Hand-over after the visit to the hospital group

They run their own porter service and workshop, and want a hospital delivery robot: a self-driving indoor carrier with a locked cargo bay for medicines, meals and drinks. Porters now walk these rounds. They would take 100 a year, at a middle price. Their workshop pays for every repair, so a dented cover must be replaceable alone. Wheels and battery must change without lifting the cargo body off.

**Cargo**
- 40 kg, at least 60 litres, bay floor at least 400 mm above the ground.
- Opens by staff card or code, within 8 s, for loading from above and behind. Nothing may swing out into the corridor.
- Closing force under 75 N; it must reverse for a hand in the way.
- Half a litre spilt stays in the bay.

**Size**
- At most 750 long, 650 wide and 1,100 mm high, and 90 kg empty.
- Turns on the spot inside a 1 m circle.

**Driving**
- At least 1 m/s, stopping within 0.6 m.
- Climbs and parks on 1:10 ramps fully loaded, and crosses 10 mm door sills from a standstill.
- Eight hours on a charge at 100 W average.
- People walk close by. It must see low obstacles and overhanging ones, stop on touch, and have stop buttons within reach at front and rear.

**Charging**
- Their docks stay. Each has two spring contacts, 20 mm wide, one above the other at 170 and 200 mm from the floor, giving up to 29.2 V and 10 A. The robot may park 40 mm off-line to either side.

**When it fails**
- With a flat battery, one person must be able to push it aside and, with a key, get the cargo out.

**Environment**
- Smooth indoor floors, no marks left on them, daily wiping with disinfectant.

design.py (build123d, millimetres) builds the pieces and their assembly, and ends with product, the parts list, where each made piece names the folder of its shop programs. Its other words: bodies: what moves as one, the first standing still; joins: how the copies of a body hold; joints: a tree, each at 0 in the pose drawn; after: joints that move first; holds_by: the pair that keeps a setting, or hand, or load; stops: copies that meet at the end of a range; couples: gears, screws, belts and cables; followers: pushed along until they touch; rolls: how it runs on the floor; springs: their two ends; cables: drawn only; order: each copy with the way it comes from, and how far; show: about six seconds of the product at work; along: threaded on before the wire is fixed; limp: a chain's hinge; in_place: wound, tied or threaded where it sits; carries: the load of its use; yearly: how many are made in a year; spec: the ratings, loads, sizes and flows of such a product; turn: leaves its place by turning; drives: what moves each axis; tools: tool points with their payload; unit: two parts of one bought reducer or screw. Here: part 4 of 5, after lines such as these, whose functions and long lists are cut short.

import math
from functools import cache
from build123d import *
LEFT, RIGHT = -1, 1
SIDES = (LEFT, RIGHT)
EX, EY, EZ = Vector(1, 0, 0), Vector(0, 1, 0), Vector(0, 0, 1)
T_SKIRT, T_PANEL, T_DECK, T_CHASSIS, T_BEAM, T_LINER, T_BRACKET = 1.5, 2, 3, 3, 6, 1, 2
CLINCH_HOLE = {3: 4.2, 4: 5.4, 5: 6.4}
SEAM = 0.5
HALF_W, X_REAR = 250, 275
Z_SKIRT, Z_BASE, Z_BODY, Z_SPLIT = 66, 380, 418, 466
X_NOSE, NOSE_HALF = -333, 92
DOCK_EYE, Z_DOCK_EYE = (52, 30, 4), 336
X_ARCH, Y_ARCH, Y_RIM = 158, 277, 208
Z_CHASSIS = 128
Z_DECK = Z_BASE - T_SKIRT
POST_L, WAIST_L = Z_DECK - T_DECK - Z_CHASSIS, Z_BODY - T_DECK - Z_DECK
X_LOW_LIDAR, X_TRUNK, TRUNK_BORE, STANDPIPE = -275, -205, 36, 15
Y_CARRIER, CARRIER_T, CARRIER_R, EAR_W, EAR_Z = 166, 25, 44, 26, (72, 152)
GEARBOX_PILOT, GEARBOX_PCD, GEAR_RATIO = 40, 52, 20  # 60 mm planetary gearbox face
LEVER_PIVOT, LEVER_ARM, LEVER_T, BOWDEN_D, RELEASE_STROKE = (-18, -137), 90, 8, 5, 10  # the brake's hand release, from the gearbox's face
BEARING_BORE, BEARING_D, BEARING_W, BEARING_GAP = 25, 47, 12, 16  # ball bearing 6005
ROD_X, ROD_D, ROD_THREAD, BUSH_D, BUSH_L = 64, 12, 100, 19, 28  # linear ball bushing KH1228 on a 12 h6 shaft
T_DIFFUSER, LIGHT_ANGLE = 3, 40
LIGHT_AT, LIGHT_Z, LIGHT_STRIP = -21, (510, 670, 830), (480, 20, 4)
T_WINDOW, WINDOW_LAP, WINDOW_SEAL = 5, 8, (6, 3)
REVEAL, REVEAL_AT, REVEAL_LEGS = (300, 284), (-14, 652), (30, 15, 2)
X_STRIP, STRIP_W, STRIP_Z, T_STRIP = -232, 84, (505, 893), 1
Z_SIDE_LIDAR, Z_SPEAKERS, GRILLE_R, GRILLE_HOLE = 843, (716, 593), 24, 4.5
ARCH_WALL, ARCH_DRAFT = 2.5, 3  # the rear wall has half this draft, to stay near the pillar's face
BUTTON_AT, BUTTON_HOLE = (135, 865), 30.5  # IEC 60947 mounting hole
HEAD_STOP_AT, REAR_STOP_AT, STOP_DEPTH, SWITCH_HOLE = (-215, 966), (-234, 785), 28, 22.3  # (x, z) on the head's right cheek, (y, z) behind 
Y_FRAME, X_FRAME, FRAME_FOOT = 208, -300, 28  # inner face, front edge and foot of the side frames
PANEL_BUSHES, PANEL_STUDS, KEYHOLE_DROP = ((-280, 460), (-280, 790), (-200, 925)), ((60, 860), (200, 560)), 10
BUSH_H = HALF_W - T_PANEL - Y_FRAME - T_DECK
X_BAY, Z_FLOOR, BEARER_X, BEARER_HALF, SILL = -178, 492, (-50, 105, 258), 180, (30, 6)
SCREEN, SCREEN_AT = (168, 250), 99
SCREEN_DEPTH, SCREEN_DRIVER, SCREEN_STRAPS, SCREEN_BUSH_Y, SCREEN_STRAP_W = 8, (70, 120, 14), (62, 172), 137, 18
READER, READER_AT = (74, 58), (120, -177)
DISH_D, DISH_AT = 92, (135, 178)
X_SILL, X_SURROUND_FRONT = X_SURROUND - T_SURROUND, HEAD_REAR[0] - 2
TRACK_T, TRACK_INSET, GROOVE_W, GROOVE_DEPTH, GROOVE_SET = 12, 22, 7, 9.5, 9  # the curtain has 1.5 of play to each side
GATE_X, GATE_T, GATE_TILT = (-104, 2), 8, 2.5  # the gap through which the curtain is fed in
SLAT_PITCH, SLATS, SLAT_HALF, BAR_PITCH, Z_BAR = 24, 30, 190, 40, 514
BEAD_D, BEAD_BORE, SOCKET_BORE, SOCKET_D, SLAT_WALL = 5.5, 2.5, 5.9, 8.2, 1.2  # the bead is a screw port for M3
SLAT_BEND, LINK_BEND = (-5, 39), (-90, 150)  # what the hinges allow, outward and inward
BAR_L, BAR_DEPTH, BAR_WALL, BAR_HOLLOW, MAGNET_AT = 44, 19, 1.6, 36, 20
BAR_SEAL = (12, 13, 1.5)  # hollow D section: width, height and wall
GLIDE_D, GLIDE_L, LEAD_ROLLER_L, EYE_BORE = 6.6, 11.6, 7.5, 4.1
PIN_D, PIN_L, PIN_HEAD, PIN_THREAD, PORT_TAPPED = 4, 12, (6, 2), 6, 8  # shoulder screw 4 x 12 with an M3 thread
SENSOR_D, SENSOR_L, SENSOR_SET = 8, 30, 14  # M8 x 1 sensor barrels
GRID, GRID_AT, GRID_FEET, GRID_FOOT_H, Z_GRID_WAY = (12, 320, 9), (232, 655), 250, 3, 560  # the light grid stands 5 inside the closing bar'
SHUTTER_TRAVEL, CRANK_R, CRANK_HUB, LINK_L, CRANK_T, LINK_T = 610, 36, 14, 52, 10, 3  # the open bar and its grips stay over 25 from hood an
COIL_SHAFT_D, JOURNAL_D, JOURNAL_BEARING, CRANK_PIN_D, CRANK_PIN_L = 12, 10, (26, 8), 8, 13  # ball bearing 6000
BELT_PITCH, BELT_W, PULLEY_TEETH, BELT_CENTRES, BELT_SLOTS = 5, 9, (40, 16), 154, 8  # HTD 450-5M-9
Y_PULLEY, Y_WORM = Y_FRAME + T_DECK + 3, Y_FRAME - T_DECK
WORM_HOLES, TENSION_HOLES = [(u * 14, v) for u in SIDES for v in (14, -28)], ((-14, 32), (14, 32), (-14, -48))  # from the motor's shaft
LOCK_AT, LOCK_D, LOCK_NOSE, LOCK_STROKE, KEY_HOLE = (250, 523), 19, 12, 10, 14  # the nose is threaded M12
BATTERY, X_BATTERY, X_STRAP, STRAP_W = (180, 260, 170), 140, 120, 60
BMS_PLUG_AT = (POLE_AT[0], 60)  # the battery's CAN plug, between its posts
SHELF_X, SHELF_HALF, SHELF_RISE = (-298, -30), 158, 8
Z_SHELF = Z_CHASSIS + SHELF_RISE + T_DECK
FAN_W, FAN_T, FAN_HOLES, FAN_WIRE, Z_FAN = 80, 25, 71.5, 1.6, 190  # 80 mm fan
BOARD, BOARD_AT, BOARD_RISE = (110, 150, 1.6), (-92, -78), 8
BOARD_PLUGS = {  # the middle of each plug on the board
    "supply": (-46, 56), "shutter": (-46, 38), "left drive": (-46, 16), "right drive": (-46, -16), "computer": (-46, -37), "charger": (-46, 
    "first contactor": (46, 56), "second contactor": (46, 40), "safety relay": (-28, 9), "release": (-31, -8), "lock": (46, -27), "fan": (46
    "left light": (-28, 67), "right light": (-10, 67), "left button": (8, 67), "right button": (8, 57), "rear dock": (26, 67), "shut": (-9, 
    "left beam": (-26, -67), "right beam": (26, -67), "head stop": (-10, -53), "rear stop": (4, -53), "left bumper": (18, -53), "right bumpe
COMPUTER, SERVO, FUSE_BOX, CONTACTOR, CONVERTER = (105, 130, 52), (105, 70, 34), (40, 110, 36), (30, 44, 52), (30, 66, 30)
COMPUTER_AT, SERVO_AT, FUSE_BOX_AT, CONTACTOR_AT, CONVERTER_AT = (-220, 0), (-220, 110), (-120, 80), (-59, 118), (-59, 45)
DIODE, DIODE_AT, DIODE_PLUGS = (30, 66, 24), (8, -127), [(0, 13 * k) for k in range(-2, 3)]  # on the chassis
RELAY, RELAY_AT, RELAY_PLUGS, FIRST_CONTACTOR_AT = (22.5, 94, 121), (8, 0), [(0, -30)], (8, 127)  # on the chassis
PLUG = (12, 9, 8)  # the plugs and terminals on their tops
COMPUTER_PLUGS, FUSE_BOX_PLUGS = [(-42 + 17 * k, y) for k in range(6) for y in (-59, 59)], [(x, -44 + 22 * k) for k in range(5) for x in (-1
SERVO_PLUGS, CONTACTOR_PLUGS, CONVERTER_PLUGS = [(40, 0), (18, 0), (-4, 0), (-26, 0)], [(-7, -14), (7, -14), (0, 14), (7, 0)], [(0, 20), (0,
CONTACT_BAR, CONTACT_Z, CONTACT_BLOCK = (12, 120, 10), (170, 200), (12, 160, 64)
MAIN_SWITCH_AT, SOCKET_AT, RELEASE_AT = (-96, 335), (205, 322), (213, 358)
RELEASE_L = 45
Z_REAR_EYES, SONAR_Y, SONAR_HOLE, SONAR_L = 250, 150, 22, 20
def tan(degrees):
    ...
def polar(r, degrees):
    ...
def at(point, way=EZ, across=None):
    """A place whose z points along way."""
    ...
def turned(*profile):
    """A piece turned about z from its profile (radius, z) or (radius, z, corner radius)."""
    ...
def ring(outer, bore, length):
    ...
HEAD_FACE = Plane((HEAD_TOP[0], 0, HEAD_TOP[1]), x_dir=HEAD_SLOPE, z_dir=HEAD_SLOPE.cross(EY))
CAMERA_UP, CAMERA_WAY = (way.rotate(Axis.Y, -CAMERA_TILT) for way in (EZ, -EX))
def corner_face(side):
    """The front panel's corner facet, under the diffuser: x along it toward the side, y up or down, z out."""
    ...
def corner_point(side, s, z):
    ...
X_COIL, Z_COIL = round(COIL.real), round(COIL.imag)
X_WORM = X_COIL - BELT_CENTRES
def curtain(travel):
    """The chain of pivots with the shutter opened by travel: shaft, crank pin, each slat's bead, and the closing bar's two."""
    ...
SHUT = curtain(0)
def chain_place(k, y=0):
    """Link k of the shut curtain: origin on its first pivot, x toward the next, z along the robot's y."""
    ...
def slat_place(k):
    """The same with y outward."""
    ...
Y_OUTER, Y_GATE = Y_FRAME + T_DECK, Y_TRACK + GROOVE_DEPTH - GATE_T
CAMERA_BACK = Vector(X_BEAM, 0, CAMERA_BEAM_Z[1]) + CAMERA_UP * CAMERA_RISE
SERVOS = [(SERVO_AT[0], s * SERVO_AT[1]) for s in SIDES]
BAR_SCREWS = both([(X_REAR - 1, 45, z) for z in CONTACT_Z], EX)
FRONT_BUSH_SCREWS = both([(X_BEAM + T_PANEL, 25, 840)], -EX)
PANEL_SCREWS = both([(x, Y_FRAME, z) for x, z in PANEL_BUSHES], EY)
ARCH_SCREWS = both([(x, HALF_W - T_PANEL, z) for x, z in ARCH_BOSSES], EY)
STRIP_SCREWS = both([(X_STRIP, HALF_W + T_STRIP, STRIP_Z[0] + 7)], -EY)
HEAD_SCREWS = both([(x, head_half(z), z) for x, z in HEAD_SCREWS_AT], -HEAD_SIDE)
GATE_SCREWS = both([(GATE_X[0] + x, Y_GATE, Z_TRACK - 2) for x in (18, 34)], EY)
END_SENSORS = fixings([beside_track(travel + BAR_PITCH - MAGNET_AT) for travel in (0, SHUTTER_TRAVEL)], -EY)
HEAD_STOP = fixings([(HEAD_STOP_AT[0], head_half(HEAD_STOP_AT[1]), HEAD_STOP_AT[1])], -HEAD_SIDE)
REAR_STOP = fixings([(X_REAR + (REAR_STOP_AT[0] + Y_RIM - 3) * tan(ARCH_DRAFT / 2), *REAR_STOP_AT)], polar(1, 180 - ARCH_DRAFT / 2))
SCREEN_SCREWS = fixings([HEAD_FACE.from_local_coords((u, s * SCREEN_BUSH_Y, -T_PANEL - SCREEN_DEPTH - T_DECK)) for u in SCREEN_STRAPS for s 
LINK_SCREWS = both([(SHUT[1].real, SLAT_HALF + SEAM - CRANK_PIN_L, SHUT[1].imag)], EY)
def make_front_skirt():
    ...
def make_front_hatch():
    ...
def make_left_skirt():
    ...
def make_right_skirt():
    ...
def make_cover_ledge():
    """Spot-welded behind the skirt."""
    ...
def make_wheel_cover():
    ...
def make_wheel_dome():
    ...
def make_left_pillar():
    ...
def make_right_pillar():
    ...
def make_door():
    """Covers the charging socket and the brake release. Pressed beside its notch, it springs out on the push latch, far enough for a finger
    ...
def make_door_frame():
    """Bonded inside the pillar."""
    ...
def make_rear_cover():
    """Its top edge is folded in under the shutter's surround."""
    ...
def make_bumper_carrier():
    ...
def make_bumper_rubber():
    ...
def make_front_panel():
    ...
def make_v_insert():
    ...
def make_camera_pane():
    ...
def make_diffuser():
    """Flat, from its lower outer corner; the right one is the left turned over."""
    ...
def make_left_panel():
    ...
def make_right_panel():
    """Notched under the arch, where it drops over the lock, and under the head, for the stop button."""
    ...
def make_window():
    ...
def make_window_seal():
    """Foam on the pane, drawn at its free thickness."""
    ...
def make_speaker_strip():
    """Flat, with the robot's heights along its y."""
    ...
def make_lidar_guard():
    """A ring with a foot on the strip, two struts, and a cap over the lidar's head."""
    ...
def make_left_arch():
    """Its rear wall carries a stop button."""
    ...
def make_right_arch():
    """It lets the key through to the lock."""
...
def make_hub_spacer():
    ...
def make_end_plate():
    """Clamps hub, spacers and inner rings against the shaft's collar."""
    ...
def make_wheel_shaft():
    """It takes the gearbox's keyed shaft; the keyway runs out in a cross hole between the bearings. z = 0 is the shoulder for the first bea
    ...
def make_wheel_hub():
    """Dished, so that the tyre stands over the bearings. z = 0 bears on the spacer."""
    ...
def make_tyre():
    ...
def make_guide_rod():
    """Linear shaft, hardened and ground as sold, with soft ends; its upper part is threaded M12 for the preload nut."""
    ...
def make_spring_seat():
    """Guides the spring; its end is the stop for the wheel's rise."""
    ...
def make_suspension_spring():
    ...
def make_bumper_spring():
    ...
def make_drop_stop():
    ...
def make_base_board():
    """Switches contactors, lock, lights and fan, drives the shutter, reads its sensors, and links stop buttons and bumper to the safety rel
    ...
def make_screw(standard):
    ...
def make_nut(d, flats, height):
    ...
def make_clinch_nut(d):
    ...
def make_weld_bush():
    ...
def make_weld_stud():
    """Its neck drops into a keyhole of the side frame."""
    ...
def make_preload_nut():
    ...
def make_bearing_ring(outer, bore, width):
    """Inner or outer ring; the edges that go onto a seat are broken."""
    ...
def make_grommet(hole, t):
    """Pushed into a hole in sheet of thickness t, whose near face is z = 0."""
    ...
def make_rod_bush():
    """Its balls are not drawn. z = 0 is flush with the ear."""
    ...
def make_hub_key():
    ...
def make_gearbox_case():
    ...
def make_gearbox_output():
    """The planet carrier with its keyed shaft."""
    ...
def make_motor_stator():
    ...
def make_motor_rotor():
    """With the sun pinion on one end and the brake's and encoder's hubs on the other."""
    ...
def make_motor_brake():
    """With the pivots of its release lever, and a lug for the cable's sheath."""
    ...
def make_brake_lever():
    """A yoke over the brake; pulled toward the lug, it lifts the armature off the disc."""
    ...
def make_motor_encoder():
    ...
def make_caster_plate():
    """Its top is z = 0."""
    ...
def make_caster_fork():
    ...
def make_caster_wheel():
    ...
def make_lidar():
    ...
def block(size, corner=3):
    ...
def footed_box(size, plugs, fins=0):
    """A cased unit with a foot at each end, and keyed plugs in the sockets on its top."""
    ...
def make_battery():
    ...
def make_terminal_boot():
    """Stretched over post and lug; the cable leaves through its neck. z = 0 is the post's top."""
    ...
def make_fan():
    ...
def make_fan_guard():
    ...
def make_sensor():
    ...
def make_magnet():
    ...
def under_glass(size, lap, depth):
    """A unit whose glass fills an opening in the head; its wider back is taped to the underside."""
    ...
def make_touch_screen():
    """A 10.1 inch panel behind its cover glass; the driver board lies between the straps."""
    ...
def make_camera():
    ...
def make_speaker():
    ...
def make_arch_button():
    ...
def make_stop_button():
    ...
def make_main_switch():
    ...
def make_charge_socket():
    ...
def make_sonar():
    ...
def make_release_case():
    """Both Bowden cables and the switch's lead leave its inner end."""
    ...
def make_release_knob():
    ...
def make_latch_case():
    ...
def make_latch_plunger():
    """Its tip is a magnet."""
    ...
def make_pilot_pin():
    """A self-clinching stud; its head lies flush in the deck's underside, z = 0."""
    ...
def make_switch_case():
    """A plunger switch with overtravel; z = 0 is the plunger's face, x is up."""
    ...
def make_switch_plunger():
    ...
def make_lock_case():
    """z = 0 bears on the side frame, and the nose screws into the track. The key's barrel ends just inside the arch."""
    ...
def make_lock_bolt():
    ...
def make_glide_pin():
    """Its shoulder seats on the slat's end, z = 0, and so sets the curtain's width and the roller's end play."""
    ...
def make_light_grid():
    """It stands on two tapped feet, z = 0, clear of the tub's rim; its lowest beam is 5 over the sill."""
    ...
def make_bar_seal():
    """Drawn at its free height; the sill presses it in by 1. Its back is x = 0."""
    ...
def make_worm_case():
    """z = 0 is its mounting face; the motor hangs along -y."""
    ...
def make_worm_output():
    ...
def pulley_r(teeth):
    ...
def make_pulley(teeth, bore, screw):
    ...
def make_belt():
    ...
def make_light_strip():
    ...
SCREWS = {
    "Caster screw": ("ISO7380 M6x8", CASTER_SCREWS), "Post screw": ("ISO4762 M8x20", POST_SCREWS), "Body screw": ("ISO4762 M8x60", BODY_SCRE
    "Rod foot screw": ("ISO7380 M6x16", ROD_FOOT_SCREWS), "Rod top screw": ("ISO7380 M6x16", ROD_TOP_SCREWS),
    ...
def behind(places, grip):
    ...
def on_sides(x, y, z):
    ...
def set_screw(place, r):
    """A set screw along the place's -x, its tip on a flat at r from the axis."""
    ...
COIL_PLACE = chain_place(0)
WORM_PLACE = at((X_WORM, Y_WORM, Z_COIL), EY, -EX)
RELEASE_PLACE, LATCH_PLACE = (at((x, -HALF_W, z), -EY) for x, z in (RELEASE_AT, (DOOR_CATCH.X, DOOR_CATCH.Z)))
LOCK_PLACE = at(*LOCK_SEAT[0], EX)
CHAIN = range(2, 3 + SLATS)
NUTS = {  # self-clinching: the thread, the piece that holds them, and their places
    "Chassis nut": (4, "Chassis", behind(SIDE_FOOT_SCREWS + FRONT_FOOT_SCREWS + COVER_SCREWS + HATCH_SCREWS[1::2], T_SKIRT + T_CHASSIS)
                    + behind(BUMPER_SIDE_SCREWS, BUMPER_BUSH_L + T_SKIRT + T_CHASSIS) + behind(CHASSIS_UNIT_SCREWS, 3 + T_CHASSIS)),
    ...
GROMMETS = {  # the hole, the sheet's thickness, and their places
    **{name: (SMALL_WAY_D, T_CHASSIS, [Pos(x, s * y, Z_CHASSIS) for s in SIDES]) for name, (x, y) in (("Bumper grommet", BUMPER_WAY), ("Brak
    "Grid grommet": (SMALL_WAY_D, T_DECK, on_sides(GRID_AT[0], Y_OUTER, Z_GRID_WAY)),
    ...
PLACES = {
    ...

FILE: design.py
    "Battery pad": [Pos(X_STRAP, s * (BATTERY[1] / 2 - 45), Z_CHASSIS + T_BRACKET + BATTERY[2] - PAD_SQUEEZE) for s in SIDES],
    "Contact sleeve": [at(p + way * (1 + CONTACT_BLOCK[0] / 2), -way) for p, way in BAR_SCREWS],
    "Dock sensor": [at((X_NOSE, 0, Z_DOCK_EYE), -EX, EY), at((X_REAR, 0, Z_REAR_EYES), EX, EY)], "Rear sonar": [at((X_REAR, s * SONAR_Y, Z_REAR_EYES), EX) for s in SIDES],
    "Ring nut": [at((X_REAR - T_SKIRT, *MAIN_SWITCH_AT), -EX), RELEASE_PLACE * at(EZ * -T_SKIRT, -EZ)],
    "Stop button": [at(p, -way) for p, way in HEAD_STOP + REAR_STOP], "Stop button nut": behind(HEAD_STOP, T_PANEL) + behind(REAR_STOP, ARCH_WALL),
    "Button nut": [at((BUTTON_AT[0], s * (Y_ARCH - ARCH_WALL), BUTTON_AT[1]), EY * -s) for s in SIDES],
    "Screen bush": behind(SCREEN_SCREWS, T_DECK), "Screen strap": [HEAD_FACE.location * Pos(u, 0, -T_PANEL - SCREEN_DEPTH - T_DECK) for u in SCREEN_STRAPS],
    **{name: [p * Rot(0, 0, 90 * k + a) * Pos(REVEAL_LEGS[2], REVEAL[1 - k] / 2, 0) for p in on_sides(REVEAL_AT[0], Y_OUTER, REVEAL_AT[1]) for a in (0, 180)] for k, name in enumerate(("Reveal", "Reveal jamb"))},
    "Window seal": on_sides(REVEAL_AT[0], HALF_W - T_PANEL - T_WINDOW - WINDOW_SEAL[1], REVEAL_AT[1]),
    "Panel bush": [at(p + way * (T_DECK + BUSH_H), -way) for p, way in PANEL_SCREWS], "Front bush": [at(p + way * (T_PANEL + BUSH_H), -way) for p, way in FRONT_BUSH_SCREWS],
    "Panel stud": [at((x, s * (HALF_W - T_PANEL), z), EY * -s) for s in SIDES for x, z in PANEL_STUDS],
    "Head nut": behind(HEAD_SCREWS, 2 * T_PANEL), "Strip nut": behind(STRIP_SCREWS, T_STRIP + T_PANEL), "Arch boss": behind(ARCH_SCREWS, T_PANEL),
    "Window": [Pos(0, s * (HALF_W - T_PANEL - T_WINDOW / 2), 0) for s in SIDES], "Speaker strip": on_sides(X_STRIP, HALF_W, 0),
    "Lidar guard": on_sides(X_STRIP, HALF_W + T_STRIP, Z_SIDE_LIDAR), "Side lidar": on_sides(X_STRIP, HALF_W - T_PANEL, Z_SIDE_LIDAR),
    "Speaker": [at((X_STRIP, s * HALF_W, z), EY * -s) for s in SIDES for z in Z_SPEAKERS],
    "Shutter button": on_sides(BUTTON_AT[0], Y_ARCH, BUTTON_AT[1]),
    "Diffuser": [at(corner_point(s, 0, Z_BODY) + corner_face(s).z_dir * T_DIFFUSER / 2, corner_face(s).z_dir * -s, corner_face(s).x_dir) for s in SIDES],
    "Light strip": [at(corner_point(s, LIGHT_AT, LIGHT_Z[1]) - corner_face(s).z_dir * T_PANEL, corner_face(s).z_dir, EZ) for s in SIDES],
    **dict.fromkeys(("Coil bearing inner", "Coil bearing outer"), on_sides(X_COIL, Y_JOURNAL, Z_COIL)),
    "Crank": [chain_place(0, y) for y, _ in SHAFT_FLATS[:2]], "Crank set screw": [set_screw(chain_place(0, y), d / 2 - 1) for y, d in SHAFT_FLATS[:2]],
    "Link": [chain_place(1, s * (SLAT_HALF + SEAM)) * Rot(90 - 90 * s, 0, 0) for s in SIDES],
    "Crank pin": behind(LINK_SCREWS, 0), "Slat": [slat_place(k) for k in CHAIN[:-1]],
    "Track gate": [Pos(0, s * (Y_GATE + GATE_T / 2), 0) for s in SIDES], "Gate nut": behind(GATE_SCREWS, Y_OUTER - Y_GATE),
    "Lead roller": on_sides(SHUT[2].real, SLAT_HALF + GLIDE_L - LEAD_ROLLER_L, SHUT[2].imag),
    **{name: [at((p.real, s * SLAT_HALF, p.imag), EY * s) for s in SIDES for p in SHUT[first:]] for name, first in (("Glide pin", 2), ("Glide", 3))},
    "End sensor": behind(END_SENSORS, 0), "Beam sensor": [at((GRID_AT[0], s * Y_FRAME, GRID_AT[1]), EY * -s, EX) for s in SIDES], "Sensor nut": behind(END_SENSORS, TRACK_T + T_DECK),
    "Coil pulley screw": [set_screw(chain_place(0, SHAFT_FLATS[2][0]), JOURNAL_D / 2 - 1)], "Motor pulley screw": [set_screw(WORM_PLACE * Pos(0, 0, SHAFT_FLATS[2][0] - Y_WORM), 3)],
}


def placed(name, piece):
    return [place * piece for place in PLACES[name]]


def screws(name):
    return placed(name, make_screw(SCREWS[name][0]))


def nuts(name):
    return placed(name, make_clinch_nut(NUTS[name][0]))


def grommets(name):
    return placed(name, make_grommet(*GROMMETS[name][:2]))


if __name__ == "__main__":
    assembly = Compound(children=[
        Location() * make_chassis(),  # Chassis-1
        *placed("Caster beam", make_caster_beam()),  # Caster beam
        *placed("Caster plate", make_caster_plate()),  # Caster plate
        *placed("Caster fork", make_caster_fork()),  # Caster fork
        *placed("Caster wheel", make_caster_wheel()),  # Caster wheel
        *placed("Post", make_post()),  # Post
        *placed("Waist post", make_waist_post()),  # Waist post
        Location() * make_lidar_deck(),  # Lidar deck-1
        Location() * make_bulkhead(),  # Bulkhead-1
        Pos(X_TRUNK, 0, Z_DECK) * make_cable_sleeve(),  # Cable sleeve-1
        Pos(X_LOW_LIDAR, 0, Z_DECK - T_DECK) * make_lidar(),  # Low lidar-1
        *placed("Guide rod", make_guide_rod()),  # Guide rod
        *placed("Drop stop", make_drop_stop()),  # Drop stop
        *placed("Rod bush", make_rod_bush()),  # Rod bush
        *placed("Spring washer", ring(24, 13, 2.5)),  # Spring washer
        *placed("Suspension spring", make_suspension_spring()),  # Suspension spring
        *placed("Spring seat", make_spring_seat()),  # Spring seat
        *placed("Preload nut", make_preload_nut()),  # Preload nut
        *placed("Wheel carrier", make_wheel_carrier()),  # Wheel carrier
        *placed("Gearbox case", make_gearbox_case()),  # Gearbox case
        *placed("Gearbox output", make_gearbox_output()),  # Gearbox output
        *placed("Motor stator", make_motor_stator()),  # Motor stator
        *placed("Motor rotor", make_motor_rotor()),  # Motor rotor
        *placed("Motor brake", make_motor_brake()),  # Motor brake
        *placed("Brake lever", make_brake_lever()),  # Brake lever
        *placed("Motor encoder", make_motor_encoder()),  # Motor encoder
        *placed("Bearing housing", make_bearing_housing()),  # Bearing housing
        *placed("Wheel bearing inner", make_bearing_ring(32, BEARING_BORE, BEARING_W)),  # Wheel bearing inner
        *placed("Wheel bearing outer", make_bearing_ring(BEARING_D, 32.1, BEARING_W)),  # Wheel bearing outer
        *placed("Inner spacer", make_inner_spacer()),  # Inner spacer
        *placed("Outer spacer", make_outer_spacer()),  # Outer spacer
        *placed("Wheel shaft", make_wheel_shaft()),  # Wheel shaft
        *placed("Hub key", make_hub_key()),  # Hub key
        *placed("Hub spacer", make_hub_spacer()),  # Hub spacer
        *placed("Wheel hub", make_wheel_hub()),  # Wheel hub
        *placed("Tyre", make_tyre()),  # Tyre
        *placed("End plate", make_end_plate()),  # End plate
        Location() * make_battery_tray(),  # Battery tray-1
        Pos(X_BATTERY, 0, Z_CHASSIS + T_BRACKET) * make_battery(),  # Battery-1
        *placed("Terminal boot", make_terminal_boot()),  # Terminal boot
        *placed("Battery pad", make_battery_pad()),  # Battery pad
        Location() * make_battery_strap(),  # Battery strap-1
        *placed("Shelf spacer", ring(10, 5.3, SHELF_RISE)),  # Shelf spacer
        Location() * make_shelf(),  # Shelf-1
        *placed("Board standoff", ring(CLINCH_HOLE[3], 3, T_DECK + BOARD_RISE)),  # Board standoff
        Pos(*BOARD_AT, Z_SHELF + BOARD_RISE) * make_base_board(),  # Base board-1
        Pos(*COMPUTER_AT, Z_SHELF) * footed_box(COMPUTER, COMPUTER_PLUGS, 10),  # Computer-1
        *placed("Servo drive", footed_box(SERVO, SERVO_PLUGS)),  # Servo drive
        Pos(*FUSE_BOX_AT, Z_SHELF) * footed_box(FUSE_BOX, FUSE_BOX_PLUGS),  # Fuse box-1
        *placed("Contactor", footed_box(CONTACTOR, CONTACTOR_PLUGS)),  # Contactor
        Pos(*RELAY_AT, Z_CHASSIS) * footed_box(RELAY, RELAY_PLUGS),  # Safety relay-1
        Pos(*CONVERTER_AT, Z_SHELF) * footed_box(CONVERTER, CONVERTER_PLUGS),  # Converter-1
        at((SHELF_X[0], 0, Z_FAN), -EX, EY) * make_fan(),  # Fan-1
        at((SHELF_X[0] - FAN_T, 0, Z_FAN), -EX, EY) * make_fan_guard(),  # Fan guard-1
        Pos(*DIODE_AT, Z_CHASSIS) * footed_box(DIODE, DIODE_PLUGS),  # Charge diode-1
        Location() * make_bumper_bracket(),  # Bumper bracket-1
        *placed("Bumper pin", make_bumper_pin()),  # Bumper pin
        *placed("Bumper spring", make_bumper_spring()),  # Bumper spring
        *placed("Bumper switch", make_switch_case()),  # Bumper switch
        *placed("Bumper switch plunger", make_switch_plunger()),  # Bumper switch plunger
        *placed("Bumper bush", make_bumper_bush()),  # Bumper bush
        Location() * make_bumper_carrier(),  # Bumper carrier-1
        Location() * make_bumper_rubber(),  # Bumper rubber-1
        Location() * make_front_skirt(),  # Front skirt-1
        Location() * make_front_hatch(),  # Front hatch-1
        *placed("Dock sensor", block(DOCK_EYE, 2)),  # Dock sensor
        Location() * make_left_skirt(),  # Left skirt-1
        Location() * make_right_skirt(),  # Right skirt-1
        *placed("Cover ledge", make_cover_ledge()),  # Cover ledge
        *placed("Skirt nut", make_clinch_nut(4)),  # Skirt nut
        *placed("Wheel cover", make_wheel_cover()),  # Wheel cover
        *placed("Wheel dome", make_wheel_dome()),  # Wheel dome
        Location() * make_left_pillar(),  # Left pillar-1
        Location() * make_right_pillar(),  # Right pillar-1
        Location() * make_door_frame(),  # Door frame-1
        Location() * make_door(),  # Door-1
        *placed("Door pin", turned((0, 0), (1.5, 0), (1.5, 20), (0, 20))),  # Door pin
        *placed("Door magnet", make_magnet()),  # Door magnet
        LATCH_PLACE * make_latch_case(),  # Door latch-1
        LATCH_PLACE * make_latch_plunger(),  # Door latch plunger-1
        at((SOCKET_AT[0], -HALF_W, SOCKET_AT[1]), -EY) * make_charge_socket(),  # Charging socket-1
        RELEASE_PLACE * make_release_case(),  # Brake release switch-1
        RELEASE_PLACE * make_release_knob(),  # Brake release knob-1
        Location() * make_rear_cover(),  # Rear cover-1
        Location() * make_contact_block(),  # Contact block-1
        *placed("Charging bar", make_charging_bar()),  # Charging bar
        *placed("Contact sleeve", make_contact_sleeve()),  # Contact sleeve
        *placed("Rear sonar", make_sonar()),  # Rear sonar
        at((X_REAR, *MAIN_SWITCH_AT), EX) * make_main_switch(),  # Main switch-1
        *placed("Ring nut", ring(28, 22, 5)),  # Ring nut
        Location() * make_cargo_deck(),  # Cargo deck-1
        *placed("Floor bearer", make_floor_bearer()),  # Floor bearer
        Location() * make_left_frame(),  # Left frame-1
        Location() * make_right_frame(),  # Right frame-1
        *placed("Reveal", make_reveal()),  # Reveal
        *placed("Reveal jamb", make_reveal_jamb()),  # Reveal jamb
        Location() * make_bay_liner(),  # Bay liner-1
        at((X_SILL, 0, Z_FLOOR), -EY, EX) * make_sill(),  # Sill-1
        Location() * make_bay_tray(),  # Bay tray-1
        Location() * make_coil_hood(),  # Coil hood-1
        Location() * make_camera_beam(),  # Camera beam-1
        at(CAMERA_BACK, CAMERA_WAY, EY) * make_camera(),  # Depth camera-1
        Location() * make_left_track(),  # Left track-1
        Location() * make_right_track(),  # Right track-1
        *placed("Track gate", make_track_gate()),  # Track gate
        *placed("Gate nut", make_clinch_nut(4)),  # Gate nut
        *placed("Coil bearing inner", make_bearing_ring(15.1, JOURNAL_D, JOURNAL_BEARING[1])),  # Coil bearing inner
        *placed("Coil bearing outer", make_bearing_ring(JOURNAL_BEARING[0], 15.2, JOURNAL_BEARING[1])),  # Coil bearing outer
        COIL_PLACE * make_coil_shaft(),  # Coil shaft-1
        *placed("Crank", make_crank()),  # Crank
        *placed("Crank set screw", make_screw("ISO4026 M5x6")),  # Crank set screw
        *placed("Crank pin", make_crank_pin()),  # Crank pin
        *placed("Link", make_link()),  # Link
        *placed("Slat", make_slat()),  # Slat
        slat_place(CHAIN[-1]) * make_closing_bar(),  # Closing bar-1
        *placed("Glide", make_glide()),  # Glide
        *placed("Lead roller", make_lead_roller()),  # Lead roller
        *placed("Glide pin", make_glide_pin()),  # Glide pin
        slat_place(CHAIN[-1]) * Pos(BAR_L, (SOCKET_D - BAR_SEAL[0]) / 2 - 1) * make_bar_seal(),  # Bar seal-1
        slat_place(CHAIN[-1]) * at((MAGNET_AT, BAR_WALL - BAR_DEPTH, SLAT_HALF - 4), EY) * make_magnet(),  # Bar magnet-1
        *placed("End sensor", make_sensor()),  # End sensor
        *placed("Beam sensor", make_light_grid()),  # Beam sensor
        *placed("Sensor nut", make_nut(8, 13, 4)),  # Sensor nut
        at((X_WORM, Y_FRAME, Z_COIL), -EY, EX) * make_motor_plate(),  # Motor plate-1
        WORM_PLACE * make_worm_case(),  # Shutter motor-1
        WORM_PLACE * make_worm_output(),  # Shutter motor output-1
        chain_place(0, Y_PULLEY) * make_pulley(PULLEY_TEETH[0], JOURNAL_D, 6),  # Coil pulley-1
        WORM_PLACE * Pos(0, 0, Y_PULLEY - Y_WORM) * make_pulley(PULLEY_TEETH[1], 8, 5),  # Motor pulley-1
        *placed("Coil pulley screw", make_screw("ISO4026 M6x6")),  # Coil pulley screw
        *placed("Motor pulley screw", make_screw("ISO4026 M5x6")),  # Motor pulley screw
        at((X_COIL, SHAFT_FLATS[2][0], Z_COIL), EY, EX) * make_belt(),  # Belt-1
        LOCK_PLACE * make_lock_case(),  # Lock solenoid-1
        LOCK_PLACE * make_lock_bolt(),  # Lock bolt-1
        Location() * make_shutter_surround(),  # Shutter surround-1
        Location() * make_front_panel(),  # Front panel-1
        *placed("Front panel pin", make_pilot_pin()),  # Front panel pin
        *placed("Front bush", make_weld_bush()),  # Front bush
        Location() * make_v_insert(),  # V insert-1
        Location() * make_camera_pane(),  # Camera pane-1
        *placed("Diffuser", make_diffuser()),  # Diffuser
        *placed("Light strip", make_light_strip()),  # Light strip
        Location() * make_left_panel(),  # Left panel-1
        Location() * make_right_panel(),  # Right panel-1
        *placed("Panel bush", make_weld_bush()),  # Panel bush
        *placed("Panel stud", make_weld_stud()),  # Panel stud
        *placed("Head nut", make_clinch_nut(4)),  # Head nut
        *placed("Strip nut", make_clinch_nut(3)),  # Strip nut
        *placed("Window", make_window()),  # Window
        *placed("Window seal", make_window_seal()),  # Window seal
        *placed("Speaker strip", make_speaker_strip()),  # Speaker strip
        *placed("Speaker", make_speaker()),  # Speaker
        *placed("Side lidar", make_lidar()),  # Side lidar
        *placed("Lidar guard", make_lidar_guard()),  # Lidar guard
        Location() * make_left_arch(),  # Left arch-1
        Location() * make_right_arch(),  # Right arch-1
        *placed("Arch boss", make_arch_boss()),  # Arch boss
        *placed("Shutter button", make_arch_button()),  # Shutter button
        *placed("Stop button", make_stop_button()),  # Stop button
        *placed("Stop button nut", ring(28, 22, 5)),  # Stop button nut
        *placed("Button nut", ring(36, 30, 4)),  # Button nut
        Location() * make_head(),  # Head-1
        HEAD_FACE.location * Pos(SCREEN_AT, 0) * make_touch_screen(),  # Touch screen-1
        *placed("Screen bush", ring(8, 4, SCREEN_DEPTH)),  # Screen bush
        *placed("Screen strap", make_screen_strap()),  # Screen strap
        HEAD_FACE.location * Pos(*READER_AT) * under_glass(READER, 4, 4),  # Card reader-1
        HEAD_FACE.location * Pos(*DISH_AT) * make_antenna_dish(),  # Antenna dish-1
        HEAD_FACE.location * Pos(*DISH_AT, -8) * block((40, 30, 2)),  # Antenna-1
        *screws("Caster screw"),  # Caster screw
        *screws("Post screw"),  # Post screw
        *screws("Body screw"),  # Body screw
        *screws("Rod foot screw"),  # Rod foot screw
        *screws("Rod top screw"),  # Rod top screw
        *screws("Gearbox screw"),  # Gearbox screw
        *screws("Housing screw"),  # Housing screw
        *screws("Wheel screw"),  # Wheel screw
        *screws("Skirt top screw"),  # Skirt top screw
        *screws("Skirt foot screw"),  # Skirt foot screw
        *screws("Hatch screw"),  # Hatch screw
        *screws("Cover screw"),  # Cover screw
        *screws("Dome screw"),  # Dome screw
        *screws("Pillar screw"),  # Pillar screw
        *screws("Rear screw"),  # Rear screw
        *screws("Bumper slide screw"),  # Bumper slide screw
        *screws("Bumper pin screw"),  # Bumper pin screw
        *screws("Bracket screw"),  # Bracket screw
        *screws("Switch screw"),  # Switch screw
        *screws("Battery screw"),  # Battery screw
        *screws("Shelf screw"),  # Shelf screw
        *screws("Unit screw"),  # Unit screw
        *screws("Board screw"),  # Board screw
        *screws("Fan screw"),  # Fan screw
        *screws("Contact screw"),  # Contact screw
        *screws("Block screw"),  # Block screw
        *screws("Low lidar screw"),  # Low lidar screw
        *screws("Frame screw"),  # Frame screw
        *screws("Bearer screw"),  # Bearer screw
        *screws("Track screw"),  # Track screw
        *screws("Liner screw"),  # Liner screw
        *screws("Hood screw"),  # Hood screw
        *screws("Surround screw"),  # Surround screw
        *screws("Camera beam screw"),  # Camera beam screw
        *screws("Camera screw"),  # Camera screw
        *screws("Front bush screw"),  # Front bush screw
        *screws("Panel screw"),  # Panel screw
        *screws("Arch screw"),  # Arch screw
        *screws("Guard screw"),  # Guard screw
        *screws("Strip screw"),  # Strip screw
        *screws("Head screw"),  # Head screw
        *screws("Worm motor screw"),  # Worm motor screw
        *screws("Link screw"),  # Link screw
        *screws("Screen screw"),  # Screen screw
        *screws("Tension screw"),  # Tension screw
        *screws("Gate screw"),  # Gate screw
        *screws("Grid screw"),  # Grid screw
        *nuts("Chassis nut"),  # Chassis nut
        *nuts("Tray nut"),  # Tray nut
        *nuts("Bracket nut"),  # Bracket nut
        *nuts("Switch nut"),  # Switch nut
        *nuts("Shelf nut"),  # Shelf nut
        *nuts("Lidar deck nut"),  # Lidar deck nut
        *nuts("Cargo deck nut"),  # Cargo deck nut
        *nuts("Liner nut"),  # Liner nut
        *nuts("Hood nut"),  # Hood nut
        *nuts("Camera beam nut"),  # Camera beam nut
        *nuts("Motor plate nut"),  # Motor plate nut
        *grommets("Bumper grommet"),  # Bumper grommet
        *grommets("Brake grommet"),  # Brake grommet

        *grommets("Grid grommet"),  # Grid grommet
        *grommets("Motor grommet"),  # Motor grommet
        *grommets("Frame grommet"),  # Frame grommet
        *grommets("Panel grommet"),  # Panel grommet
    ])


# ======================================================================== The product
def each(*names, side=0):
    """The names of these pieces' copies; with a side, only those on it."""
    found = []
    for name in names:
        places = PLACES.get(name, [None])
        found += [f"{name}-{k}" for k, p in enumerate(places, 1) if not side or p.position.Y * side > 0]
    return found


def one(name, side):
    return each(name, side=side)[0]


def put(copies, way=EZ, travel=60):
    return {"put": [copies] if isinstance(copies, str) else copies, "from": list(way), "travel": travel}


def steer(copies, *moves):
    return {"put": [copies] if isinstance(copies, str) else copies, "path": [list(m) for m in moves]}


def group(name, *steps):
    return {"group": name, "steps": [s for step in steps for s in (step if isinstance(step, list) else [step])]}


def fit(name, side=0, out=1, travel=None):
    """Steps that bring these copies in along their own z, those that point the same way together."""
    ways = {}
    for copy in each(name, side=side):
        way = Plane(PLACES[name][int(copy.rpartition("-")[2]) - 1]).z_dir * out
        ways.setdefault(tuple(round(v, 4) for v in way), []).append(copy)
    travel = travel or (float(SCREWS[name][0].rpartition("x")[2]) + 4 if name in SCREWS else 20)
    return [put(copies, way, travel) for way, copies in ways.items()]


def cable(d, finish, *corners, start="frame", end="frame"):
    """A cable along straight runs, bent at 4 d or as near as the runs allow."""
    corners = [Vector(c) for c in corners]
    ways = [(b - a).normalized() for a, b in zip(corners, corners[1:])]
    through = [[start, list(corners[0]), list(ways[0])]]
    for k, (u, v) in enumerate(zip(ways, ways[1:]), 1):
        room = [(corners[k] - corners[j]).length / (1.05 if j in (0, len(ways)) else 2.1) for j in (k - 1, k + 1)]
        back = min(4 * d * max(tan(u.get_angle(v) / 2), 0.5), *room)
        through += [["frame", list(corners[k] - u * back), list(u)], ["frame", list(corners[k] + v * back), list(v)]]
    return {"d": d, "finish": finish + " rubber", "through": through + [[end, list(corners[-1]), list(ways[-1])]]}


def sockets(middle, size, plugs, z=Z_SHELF):
    return [(middle[0] + x, middle[1] + y, z + size[2] + PLUG[2]) for x, y in plugs]


def plug(name):
    return BOARD_AT[0] + BOARD_PLUGS[name][0], BOARD_AT[1] + BOARD_PLUGS[name][1], Z_SHELF + BOARD_RISE + BOARD[2]


def over(point, z):
    return point[0], point[1], z


def down_to(point, z):
    return over(point, z), point


def hop(a, b, z, *by):
    return a, *[over(p, z) for p in (a, *by, b)], b


def trunk(source, z, lane, top):
    """From a socket in the base, across at height z and up one of the sleeve's lanes to height top."""
    u, v = polar(12.5, 30 * lane) if lane < 12 else polar(5.5, 90 * lane)
    return *hop(source, (X_TRUNK + u, v, top), z)[:3], (X_TRUNK + u, v, top)


def shutter_pose(travel, last):
    """Each joint of the curtain's chain, from the shut pose, with the crank kept near its last angle."""
    pins = curtain(travel)
    turns = [(b - a) / (d - c) for a, b, c, d in zip(pins, pins[1:], SHUT, SHUT[1:])]
    angles = [math.degrees(math.atan2(t.imag, t.real)) for t in [turns[0]] + [b / a for a, b in zip(turns, turns[1:])]]
    angles[0] += 360 * round((last - angles[0]) / 360)
    return dict(zip(CHAIN_JOINTS, (round(a, 2) for a in angles)))


def free_range(k):
    """How far the chain's hinge k can turn from the shut pose."""
    turn = (SHUT[k] - SHUT[k - 1]) / (SHUT[k + 1] - SHUT[k])
    bend = math.degrees(math.atan2(turn.imag, turn.real))
    return [round(bend - limit) for limit in (SLAT_BEND if k > 2 else LINK_BEND)[::-1]]


CHAIN_JOINTS = ["shutter", "link", *[f"slat {k}" for k in range(1, SLATS + 1)], "closing bar"]
CHAIN_BODIES = ["coil shaft", "links", *CHAIN_JOINTS[2:]]
SHUTTER_STEPS = [shutter_pose(0, 0)]
for step in range(1, 63):
    SHUTTER_STEPS.append(shutter_pose(SHUTTER_TRAVEL * step / 62, SHUTTER_STEPS[-1]["shutter"]))
NAMED = {LEFT: "left", RIGHT: "right"}
BLACK, WHITE, STEEL, ALU, SHEET_ALU = "#2a2c30 paint", "#f1f2f4 paint", "steel DC01", "aluminium 6061-T6", "aluminium 5052-H32"
GEARMOTOR = "servo gearmotor 24 V 150 W 3000 rpm, 60 mm, with 20:1 planetary gearbox, 0.3 N m spring brake with hand release lever, and 2500-line encoder"
WORM = "geared DC motor 24 V 30 W with back-drivable 60:1 gearbox (three-start worm and spur stage), 50 rpm, 3 N m, and Hall encoder"
CASTER, LOCK, SWITCH = "swivel caster 100 mm, 60 x 60 plate, non-marking, 60 kg", "lock solenoid 24 V 6 W, 10 mm stroke, spring return, M12 nose, with key override", "plunger safety switch 24 V 3 A, two positively opened contacts, 10 mm stroke"
RELEASE, LATCH = "push-pull control knob 22 mm, 10 mm stroke, with a detent at each end, twin Bowden cables and a 24 V 3 A break contact", "snap-in magnetic push latch, push to open, 10 mm throw"
LIDAR, BUSH = "sealed 2D lidar 5 V 2 W, USB, 76 mm head", "aluminium weld bush M4, 8 x 37"


def made(material, finish, *names, **more):
    return {name: {"folder": name.lower().replace(" ", "_"), "material": material, "finish": finish, **more} for name in names}


def bought(what, finish, grams, **more):
    return {"bought": what, "finish": finish, "grams": grams, **more}


def threads(d, *runs, male=False, pitch=None):
    return [{"male": male, "d": d, "pitch": pitch or {3: 0.5, 4: 0.7, 5: 0.8, 6: 1, 8: 1.25, 12: 1.75}[d], "from": list(a), "to": list(b)} for a, b in runs]


def joined(kind, *pairs):
    """Joins from (name, name): the copies of the first, shared out evenly and in order among the second's copies."""
    return [[copy, each(b)[k * len(each(b)) // len(each(a))], kind] for a, b in pairs for k, copy in enumerate(each(a))]


def sided(kind, name, holder):
    return [[copy, f"{NAMED[s].title()} {holder}-1", kind] for s in SIDES for copy in each(name, side=s)]


def drive_module(s):
    out, name, mine = EY * s, NAMED[s], lambda *names: each(*names, side=s)
    bearing = lambda k: [mine("Wheel bearing inner")[k], mine("Wheel bearing outer")[k]]
    return [
        group(name + " wheel", put(mine("Wheel hub")), put(mine("Tyre"), out)),
        group(name + " axle", put(mine("Bearing housing")), put(bearing(1), -out), put(mine("Outer spacer"), -out), put(mine("Inner spacer"), -out), put(bearing(0), -out),
              put(mine("Wheel shaft"), -out, 90), put(mine("Hub spacer"), out, 40), put(mine("Hub key"), EX * -s, 20)),
        group(name + " drive", put(mine("Wheel carrier")), fit("Rod bush", s),
              put([one(n, s) for n in ("Gearbox case", "Gearbox output", "Motor stator", "Motor rotor", "Motor brake", "Brake lever", "Motor encoder")], -out), fit("Gearbox screw", s),
              put(f"@{name} axle", out), fit("Housing screw", s), put(f"@{name} wheel", out, 90), put(mine("End plate"), out, 20), fit("Wheel screw", s)),
        put(f"@{name} drive", out, 260)]


def skirt(s):
    out, name, title = EY * s, NAMED[s], NAMED[s].title()
    fittings = [put("Charging socket-1", out, 40), put(each("Brake release switch", "Brake release knob"), out), put("Ring nut-2", -out), put(each("Door latch", "Door latch plunger"), out, 40)] if s == LEFT else []
    return [group(name + " skirt", put(f"{title} skirt-1"), put(one("Cover ledge", s), -out, 20), fit("Skirt nut", s), fittings), put(f"@{name} skirt", out, 90),
            group(name + " wheel cover", put(f"Wheel cover-{1 + (s > 0)}"), put(one("Wheel dome", s), out, 30), fit("Dome screw", s)), put(f"@{name} wheel cover", out, 40)]


def side_frame_group(s):
    out, title = EY * s, NAMED[s].title()
    motor = group("shutter motor", put("Motor plate-1"), fit("Motor plate nut"), put(["Shutter motor-1", "Shutter motor output-1"], -out), fit("Worm motor screw"))
    extras = [*fit("End sensor", travel=30), *fit("Sensor nut")] if s == LEFT else [motor, put("@shutter motor", -out), *fit("Tension screw"), put(["Lock solenoid-1", "Lock bolt-1"], out, 30)]
    return [group(NAMED[s] + " frame", put(f"{title} frame-1"), fit("Gate nut", s), put(f"{title} track-1", -out, 20), fit("Track screw", s),
                  put(each("Coil bearing inner", "Coil bearing outer", side=s), -out, 30), extras,
                  fit("Frame grommet", s), fit("Grid grommet", s), [put(c, out, 40) for c in each("Reveal", "Reveal jamb", side=s)]),
            steer(f"@{NAMED[s]} frame", out * TRACK_T, EZ * 600), *fit("Frame screw", s), *fit("Beam sensor", s), *fit("Grid screw", s)]


def side_panel(s):
    out, name, title, mine = EY * s, NAMED[s], NAMED[s].title(), lambda *names: each(*names, side=s)
    stop = [*fit("Stop button", s, travel=40), *fit("Stop button nut", s, travel=35)] if s == LEFT else []
    return [group(name + " arch", put(f"{title} arch-1"), put(mine("Arch boss"), -out, 80), put(mine("Shutter button"), out, 30), put(mine("Button nut"), -out, 80)),
            group(name + " panel", put(f"{title} panel-1"), put(mine("Panel bush", "Panel stud"), -out, 20), fit("Head nut", s), fit("Strip nut", s), fit("Panel grommet", s), put(mine("Window"), -out, 50),
                  put(mine("Window seal"), -out, 50), put(mine("Speaker strip"), out, 20), fit("Strip screw", s), put(mine("Speaker"), -out, 50), put(mine("Side lidar"), -out, 70), put(mine("Lidar guard"), out, 40),
                  fit("Guard screw", s), put(f"@{name} arch", out, 60), fit("Arch screw", s), stop),
            steer(f"@{name} panel", EZ * KEYHOLE_DROP, out * 90), steer(mine("Panel screw"), out * -70, EX * -170)]


Y_GAP = HALF_W - 13
X_BOWDEN, Y_LEVER = LEVER_PIVOT[0] + LEVER_ARM, Y_CARRIER + LEVER_PIVOT[1]
PORT, FUSE, SERVO_PORTS = sockets(COMPUTER_AT, COMPUTER, COMPUTER_PLUGS), sockets(FUSE_BOX_AT, FUSE_BOX, FUSE_BOX_PLUGS), [sockets(m, SERVO, SERVO_PLUGS) for m in SERVOS]
ONE_WAY, RELAY_PORT, FIRST_POLE = (sockets(*unit, Z_CHASSIS) for unit in ((DIODE_AT, DIODE, DIODE_PLUGS), (RELAY_AT, RELAY, RELAY_PLUGS), (FIRST_CONTACTOR_AT, CONTACTOR, CONTACTOR_PLUGS)))
POLE, STEP_DOWN = sockets(CONTACTOR_AT, CONTACTOR, CONTACTOR_PLUGS), sockets(CONVERTER_AT, CONVERTER, CONVERTER_PLUGS)
BMS_PORT = sockets((X_BATTERY, 0), BATTERY, [BMS_PLUG_AT], Z_CHASSIS + T_BRACKET)
product = {
    "name": "Hospital delivery robot",
    "yearly": 100,
    "pieces": {
        **made("mild steel S235", BLACK, "Chassis", "Caster beam", "Bumper carrier"),
        **made(STEEL, BLACK, "Front skirt", "Front hatch", "Left skirt", "Right skirt", "Cover ledge", "Wheel cover", "Left pillar", "Right pillar", "Rear cover", "Bulkhead", "Battery strap"),
        **made(STEEL, "zinc steel", "Battery tray", "Bumper bracket", "Link"),
        **made(SHEET_ALU, BLACK, "Lidar deck", "Cargo deck", "Head"),
        **made(SHEET_ALU, WHITE, "Front panel", "Left panel", "Right panel", "Speaker strip", "Left frame", "Right frame"),
        **made(SHEET_ALU, "aluminium", "Shelf", "Floor bearer", "Camera beam", "Screen strap", "Motor plate"),
        **made(SHEET_ALU, "#9a9ea6 paint", "Shutter surround"),
        **made("stainless steel 304", "stainless steel", "Bay liner", "Bay tray", "Coil hood"),
        **made(ALU, "aluminium", "Wheel carrier", "Bearing housing", "Outer spacer", "Post", "Crank"),
        **made(ALU, "#2a2c30 aluminium", "Waist post"), **made(ALU, "#55585e aluminium", "Wheel hub"),
        **made("aluminium 6063-T6", "aluminium", "Slat", "Closing bar", "Reveal", "Reveal jamb", "Sill"),
        **made("steel C45", "steel", "Wheel shaft", "Inner spacer", "Hub spacer", "End plate", "Coil shaft"),
        **made("stainless steel 303", "stainless steel", "Crank pin", "Bumper pin"),
        **made("hardened shaft steel", "steel", "Guide rod", threads=threads(12, ((0, 0, POST_L), (0, 0, POST_L - ROD_THREAD)), male=True) + threads(6, ((0, 0, 0), (0, 0, 15)), ((0, 0, POST_L), (0, 0, POST_L - 15)))),
        **made("brass C360", "nickel", "Charging bar"), **made("brass C360", "brass", "Bumper bush", "Contact sleeve", "Lead roller"),
        **made("spring steel", "steel", "Suspension spring", "Bumper spring"),
        **made("acetal (POM)", "white plastic", "Left track", "Right track", "Track gate", "Spring seat"), **made("PA6", "white plastic", "Glide"),
        **made("acetal (POM)", "black plastic", "Cable sleeve"),
        **made("ABS", WHITE, "Left arch", "Right arch"), **made("ABS", "white plastic", "Arch boss"),
        **made("PA12", BLACK, "Wheel dome", "Door", "Door frame", "Contact block", "Antenna dish"), **made("PA12", WHITE, "Lidar guard"),
        **made("PETG", "#101114 plastic", "V insert"), **made("PETG", "#3c3e44 plastic", "Camera pane"),
        **made("PETG", "#7fe6ee plastic", "Diffuser"), **made("toughened glass", "#18b4e6 clear", "Window"),
        **made("rubber NR", "#5c5f66 rubber", "Tyre"), **made("rubber EPDM", "#4a4d53 rubber", "Bumper rubber"), **made("rubber EPDM", "black rubber", "Drop stop"), **made("foam", "black rubber", "Battery pad", "Window seal"),
        **made("FR4", "green", "Base board"),
        **{name: {"bought": standard} for name, (standard, _) in SCREWS.items()},
        **{name: {"bought": SCREWS[name][0], "finish": "blackened steel"} for name in ("Hatch screw", "Cover screw", "Head screw", "Skirt top screw", "Rod top screw", "Pillar screw", "Rear screw")},
        **{name: {"bought": "CLINCH M4"} for name in ("Skirt nut", "Head nut", "Gate nut")}, **{name: {"bought": f"CLINCH M{d}"} for name, (d, _, _) in NUTS.items()},
        **dict.fromkeys(("Liner nut", "Hood nut"), bought("hardened stainless clinch nut M4, type SP, for 1 mm stainless sheet", "stainless steel", 0.6, material="stainless steel 17-4PH", threads=threads(4, ((0, 0, 2), (0, 0, -0.9))))),
        **{name: bought(f"push-in rubber grommet for a {hole} mm hole in {t} mm sheet", "black rubber", round(hole / 12), material="rubber") for name, (hole, t, _) in GROMMETS.items()},
        **{name: {"bought": what} for name, what in {
            "Strip nut": "CLINCH M3", "Board standoff": "STANDOFF M3x11", "Front panel pin": "STUD M4x10", "Spring washer": "ISO7089 M12", "Preload nut": "ISO7040 M12", "Sensor nut": "ISO4035 M8x1", "Door pin": "ISO2338 3x20",
            "Door magnet": "MAGNET 6x3", "Bar magnet": "MAGNET 6x3", "Crank set screw": "ISO4026 M5x6", "Coil pulley screw": "ISO4026 M6x6", "Motor pulley screw": "ISO4026 M5x6",
            "Wheel bearing inner": "BEARING 6005", "Wheel bearing outer": "BEARING 6005", "Coil bearing inner": "BEARING 6000", "Coil bearing outer": "BEARING 6000"}.items()},
        "Gearbox case": bought(GEARMOTOR, "aluminium", 560, threads=threads(5, *[((*polar(GEARBOX_PCD / 2, a), 0), (*polar(GEARBOX_PCD / 2, a), -10)) for a in (45, 135, 225, 315)])),
        "Gearbox output": bought(GEARMOTOR, "steel", 440), "Motor stator": bought(GEARMOTOR, "black paint", 700), "Motor rotor": bought(GEARMOTOR, "steel", 260),
        "Motor brake": bought(GEARMOTOR, "blackened steel", 340), "Brake lever": bought(GEARMOTOR, "zinc steel", 55), "Motor encoder": bought(GEARMOTOR, "black plastic", 50),
        "Caster plate": bought(CASTER, "zinc steel", 130), "Caster fork": bought(CASTER, "zinc steel", 180), "Caster wheel": bought(CASTER, "grey plastic", 170),
        "Rod bush": bought("linear ball bushing KH1228, 12 x 19 x 28, sealed", "steel", 19), "Hub key": bought("parallel key DIN 6885 A 6 x 6 x 16", "steel", 4),
        "Shelf spacer": bought("round spacer 10 x 5.3 x 8", "aluminium", 1), "Fan guard": bought("wire finger guard for an 80 mm fan", "chrome", 16),
        "Screen bush": bought("aluminium weld bush M4, 8 x 8", "aluminium", 1, material=SHEET_ALU, threads=threads(4, ((0, 0, 0), (0, 0, SCREEN_DEPTH)))),
        **{name: bought(BUSH, "aluminium", 5, material=SHEET_ALU, threads=threads(4, ((0, 0, BUSH_H), (0, 0, BUSH_H - 12)))) for name in ("Panel bush", "Front bush")},
        "Battery": bought("LiFePO4 battery pack 25.6 V 40 Ah with BMS protection, charge counter on CAN, thermistor and 60 A fuse", "#2b6cc4 plastic", 9000),
        "Computer": bought("fanless computer 12 V 25 W with Wi-Fi, IMU and 2 x 5 W amplifier", "aluminium", 900),
        "Servo drive": bought("servo drive 24 V 10 A, 20 A peak, CAN in and out, with brake output and quick-stop input", "dark grey paint", 300),
        "Fuse box": bought("six-way blade fuse box 32 V 100 A with negative bus", "black plastic", 200), "Contactor": bought("two-pole DC contactor 24 V 50 A with mirror contact", "black plastic", 220),
        "Safety relay": bought("two-channel safety relay 24 V 3 W, wide-range supply (-30 to +25%), with cross-fault and feedback monitoring, two instant contacts and one delayed by 1 s, 5 A", "yellow plastic", 190),
        "Terminal boot": bought("insulating boot for a 16 mm battery post", "black rubber", 3, material="rubber"),
        "Converter": bought("DC-DC converter 24 V to 12 V 6 A", "aluminium", 140), "Fan": bought("fan 80 x 25, 24 V 2 W, wide-range supply (-25 to +25%)", "black plastic", 80),
        "Charge diode": bought("two-input ideal diode module 60 V 20 A, with 15 A fuse and status output", "aluminium", 90),
        "Low lidar": bought(LIDAR, "black plastic", 190), "Side lidar": bought(LIDAR, "black plastic", 190),
        "Depth camera": bought("depth camera 90 x 25 x 25, USB 5 V 3 W", "aluminium", 72, threads=threads(3, *[((s * 22.5, 0, 0), (s * 22.5, 0, 5)) for s in SIDES])),
        "Touch screen": bought("touch display 10.1 inch, cover glass 250 x 168, 12 V 8 W, with driver board and USB hub", "#e9edf2 plastic", 550), "Card reader": bought("RFID card reader module, USB 5 V 0.5 W", "#e4e6ea plastic", 40),
        "Antenna": bought("adhesive Wi-Fi antenna", "black plastic", 5), "Dock sensor": bought("infrared docking sensor 5 V 0.2 W, self-adhesive", "#34363b plastic", 12),
        "Rear sonar": bought("snap-in ultrasonic range sensor 22 mm, USB 5 V 0.3 W", "black plastic", 15, material="PA6"),
        "Glide pin": bought("low-head shoulder screw 4 x 12, M3 x 6, stainless", "stainless steel", 1.9, material="stainless steel 304", threads=threads(3, ((0, 0, 0), (0, 0, -PIN_THREAD)), male=True)),
        "Bar seal": bought("self-adhesive hollow D seal, EPDM, 12 x 13", "black rubber", 26, material="rubber EPDM"),
        "Speaker": bought("speaker 54 mm, 4 ohm 3 W", "black plastic", 45), "Light strip": bought("LED bar 24 V 4 W, cyan, constant current, wide-range supply (-25 to +25%)", "white plastic", 60),
        "Shutter button": bought("metal push button 30 mm, 24 V", "stainless steel", 45, threads=threads(30, ((0, 0, 0), (0, 0, -18)), male=True, pitch=1.5)),
        "Stop button": bought("low-profile emergency stop button 22 mm, 24 V 3 A, two positively opened contacts", "red plastic", 50, threads=threads(22, ((0, 0, 0), (0, 0, -STOP_DEPTH)), male=True, pitch=1.5)),
        "Main switch": bought("battery main switch 22 mm, 48 V 50 A", "black plastic", 60, threads=threads(22, ((0, 0, 0), (0, 0, -30)), male=True, pitch=1.5)),
        "Button nut": bought("ring nut M30 x 1.5", "nickel", 10, threads=threads(30, ((0, 0, 0), (0, 0, 4)), pitch=1.5)),
        **dict.fromkeys(("Ring nut", "Stop button nut"), bought("ring nut M22 x 1.5", "nickel", 9, threads=threads(22, ((0, 0, 0), (0, 0, 5)), pitch=1.5))),
        "Charging socket": bought("snap-in charging socket 24 mm, 30 V 10 A", "black plastic", 25, material="PA6"),
        "Brake release switch": bought(RELEASE, "black plastic", 40, threads=threads(22, ((0, 0, 0), (0, 0, -RELEASE_L)), male=True, pitch=1.5)), "Brake release knob": bought(RELEASE, "yellow plastic", 15),
        "Door latch": bought(LATCH, "black plastic", 5, material="PA6"), "Door latch plunger": bought(LATCH, "nickel", 3),
        "Panel stud": bought("aluminium keyhole weld stud, 10 x 37", "aluminium", 8, material=SHEET_ALU),
        "Bumper switch": bought(SWITCH, "black plastic", 22), "Bumper switch plunger": bought(SWITCH, "steel", 2),
        "End sensor": bought("magnetic proximity sensor M8 x 1 x 30, 24 V, NPN", "stainless steel", 10, threads=threads(SENSOR_D, ((0, 0, 0), (0, 0, SENSOR_L)), male=True, pitch=1)),
        "Beam sensor": bought("slim light grid sensor, sender or receiver, 16 beams at 20 mm, 24 V, NPN", "black plastic", 60, threads=threads(4, *[((0, s * GRID_FEET / 2, 0), (0, s * GRID_FEET / 2, 7)) for s in SIDES])),
        "Shutter motor": bought(WORM, "zinc steel", 380, threads=threads(4, *[((u, v, 0), (u, v, -8)) for u, v in WORM_HOLES])), "Shutter motor output": bought(WORM, "steel", 40),
        "Coil pulley": bought("timing pulley HTD 5M, 40 teeth, bore 10", "aluminium", 100, threads=threads(6, ((-5, 0, 7), (-pulley_r(PULLEY_TEETH[0]), 0, 7)))),
        "Motor pulley": bought("timing pulley HTD 5M, 16 teeth, bore 8", "aluminium", 16, threads=threads(5, ((-4, 0, 7), (-pulley_r(PULLEY_TEETH[1]), 0, 7)))),
        "Belt": bought("timing belt HTD 450-5M-9", "black rubber", 15, material="rubber"),
        "Lock solenoid": bought(LOCK, "zinc steel", 100, threads=threads(LOCK_NOSE, ((0, 0, 0), (0, 0, T_DECK + TRACK_T)), male=True)), "Lock bolt": bought(LOCK, "steel", 20),
    },
    "bodies": {
        "frame": ["Chassis-1"],
        **{f"{NAMED[s]} carrier": each("Wheel carrier", "Rod bush", "Spring washer", "Gearbox case", "Motor stator", "Motor brake", "Motor encoder", "Bearing housing", "Wheel bearing outer",
                                       "Outer spacer", "Gearbox screw", "Housing screw", side=s) for s in SIDES},
        **{f"{NAMED[s]} wheel": each("Wheel shaft", "Gearbox output", "Wheel bearing inner", "Inner spacer", "Hub spacer", "Hub key", "Wheel hub", "Tyre", "End plate", "Wheel screw", side=s) for s in SIDES},
        **{f"{NAMED[s]} rotor": each("Motor rotor", side=s) for s in SIDES},
        **{f"caster {part} {k}": [f"Caster {part}-{k}"] for k in range(1, 5) for part in ("fork", "wheel")},
        "bumper": each("Bumper carrier", "Bumper rubber", "Bumper pin", "Bumper pin screw"),
        **{f"{NAMED[s]} plunger": each("Bumper switch plunger", side=s) for s in SIDES},
        **{f"{NAMED[s]} brake lever": each("Brake lever", side=s) for s in SIDES}, "release knob": ["Brake release knob-1"],
        "door": ["Door-1", "Door magnet-1"], "latch plunger": ["Door latch plunger-1"], "bolt": ["Lock bolt-1"],
        "motor pulley": ["Shutter motor output-1", "Motor pulley-1", "Motor pulley screw-1"],
        "coil shaft": each("Coil shaft", "Crank", "Crank set screw", "Coil bearing inner", "Coil pulley", "Coil pulley screw"),
        "links": each("Crank pin", "Link", "Link screw"),
        **{f"slat {k + 1}": [f"Slat-{k + 1}", *[each(*names, side=s)[k] for s in SIDES for names in (["Glide pin"], ["Lead roller", "Glide"])]] for k in range(SLATS)},
        "closing bar": ["Closing bar-1", "Bar seal-1", "Bar magnet-1", *[g for s in SIDES for name in ("Glide pin", "Glide") for g in each(name, side=s)[-2:]]],
    },
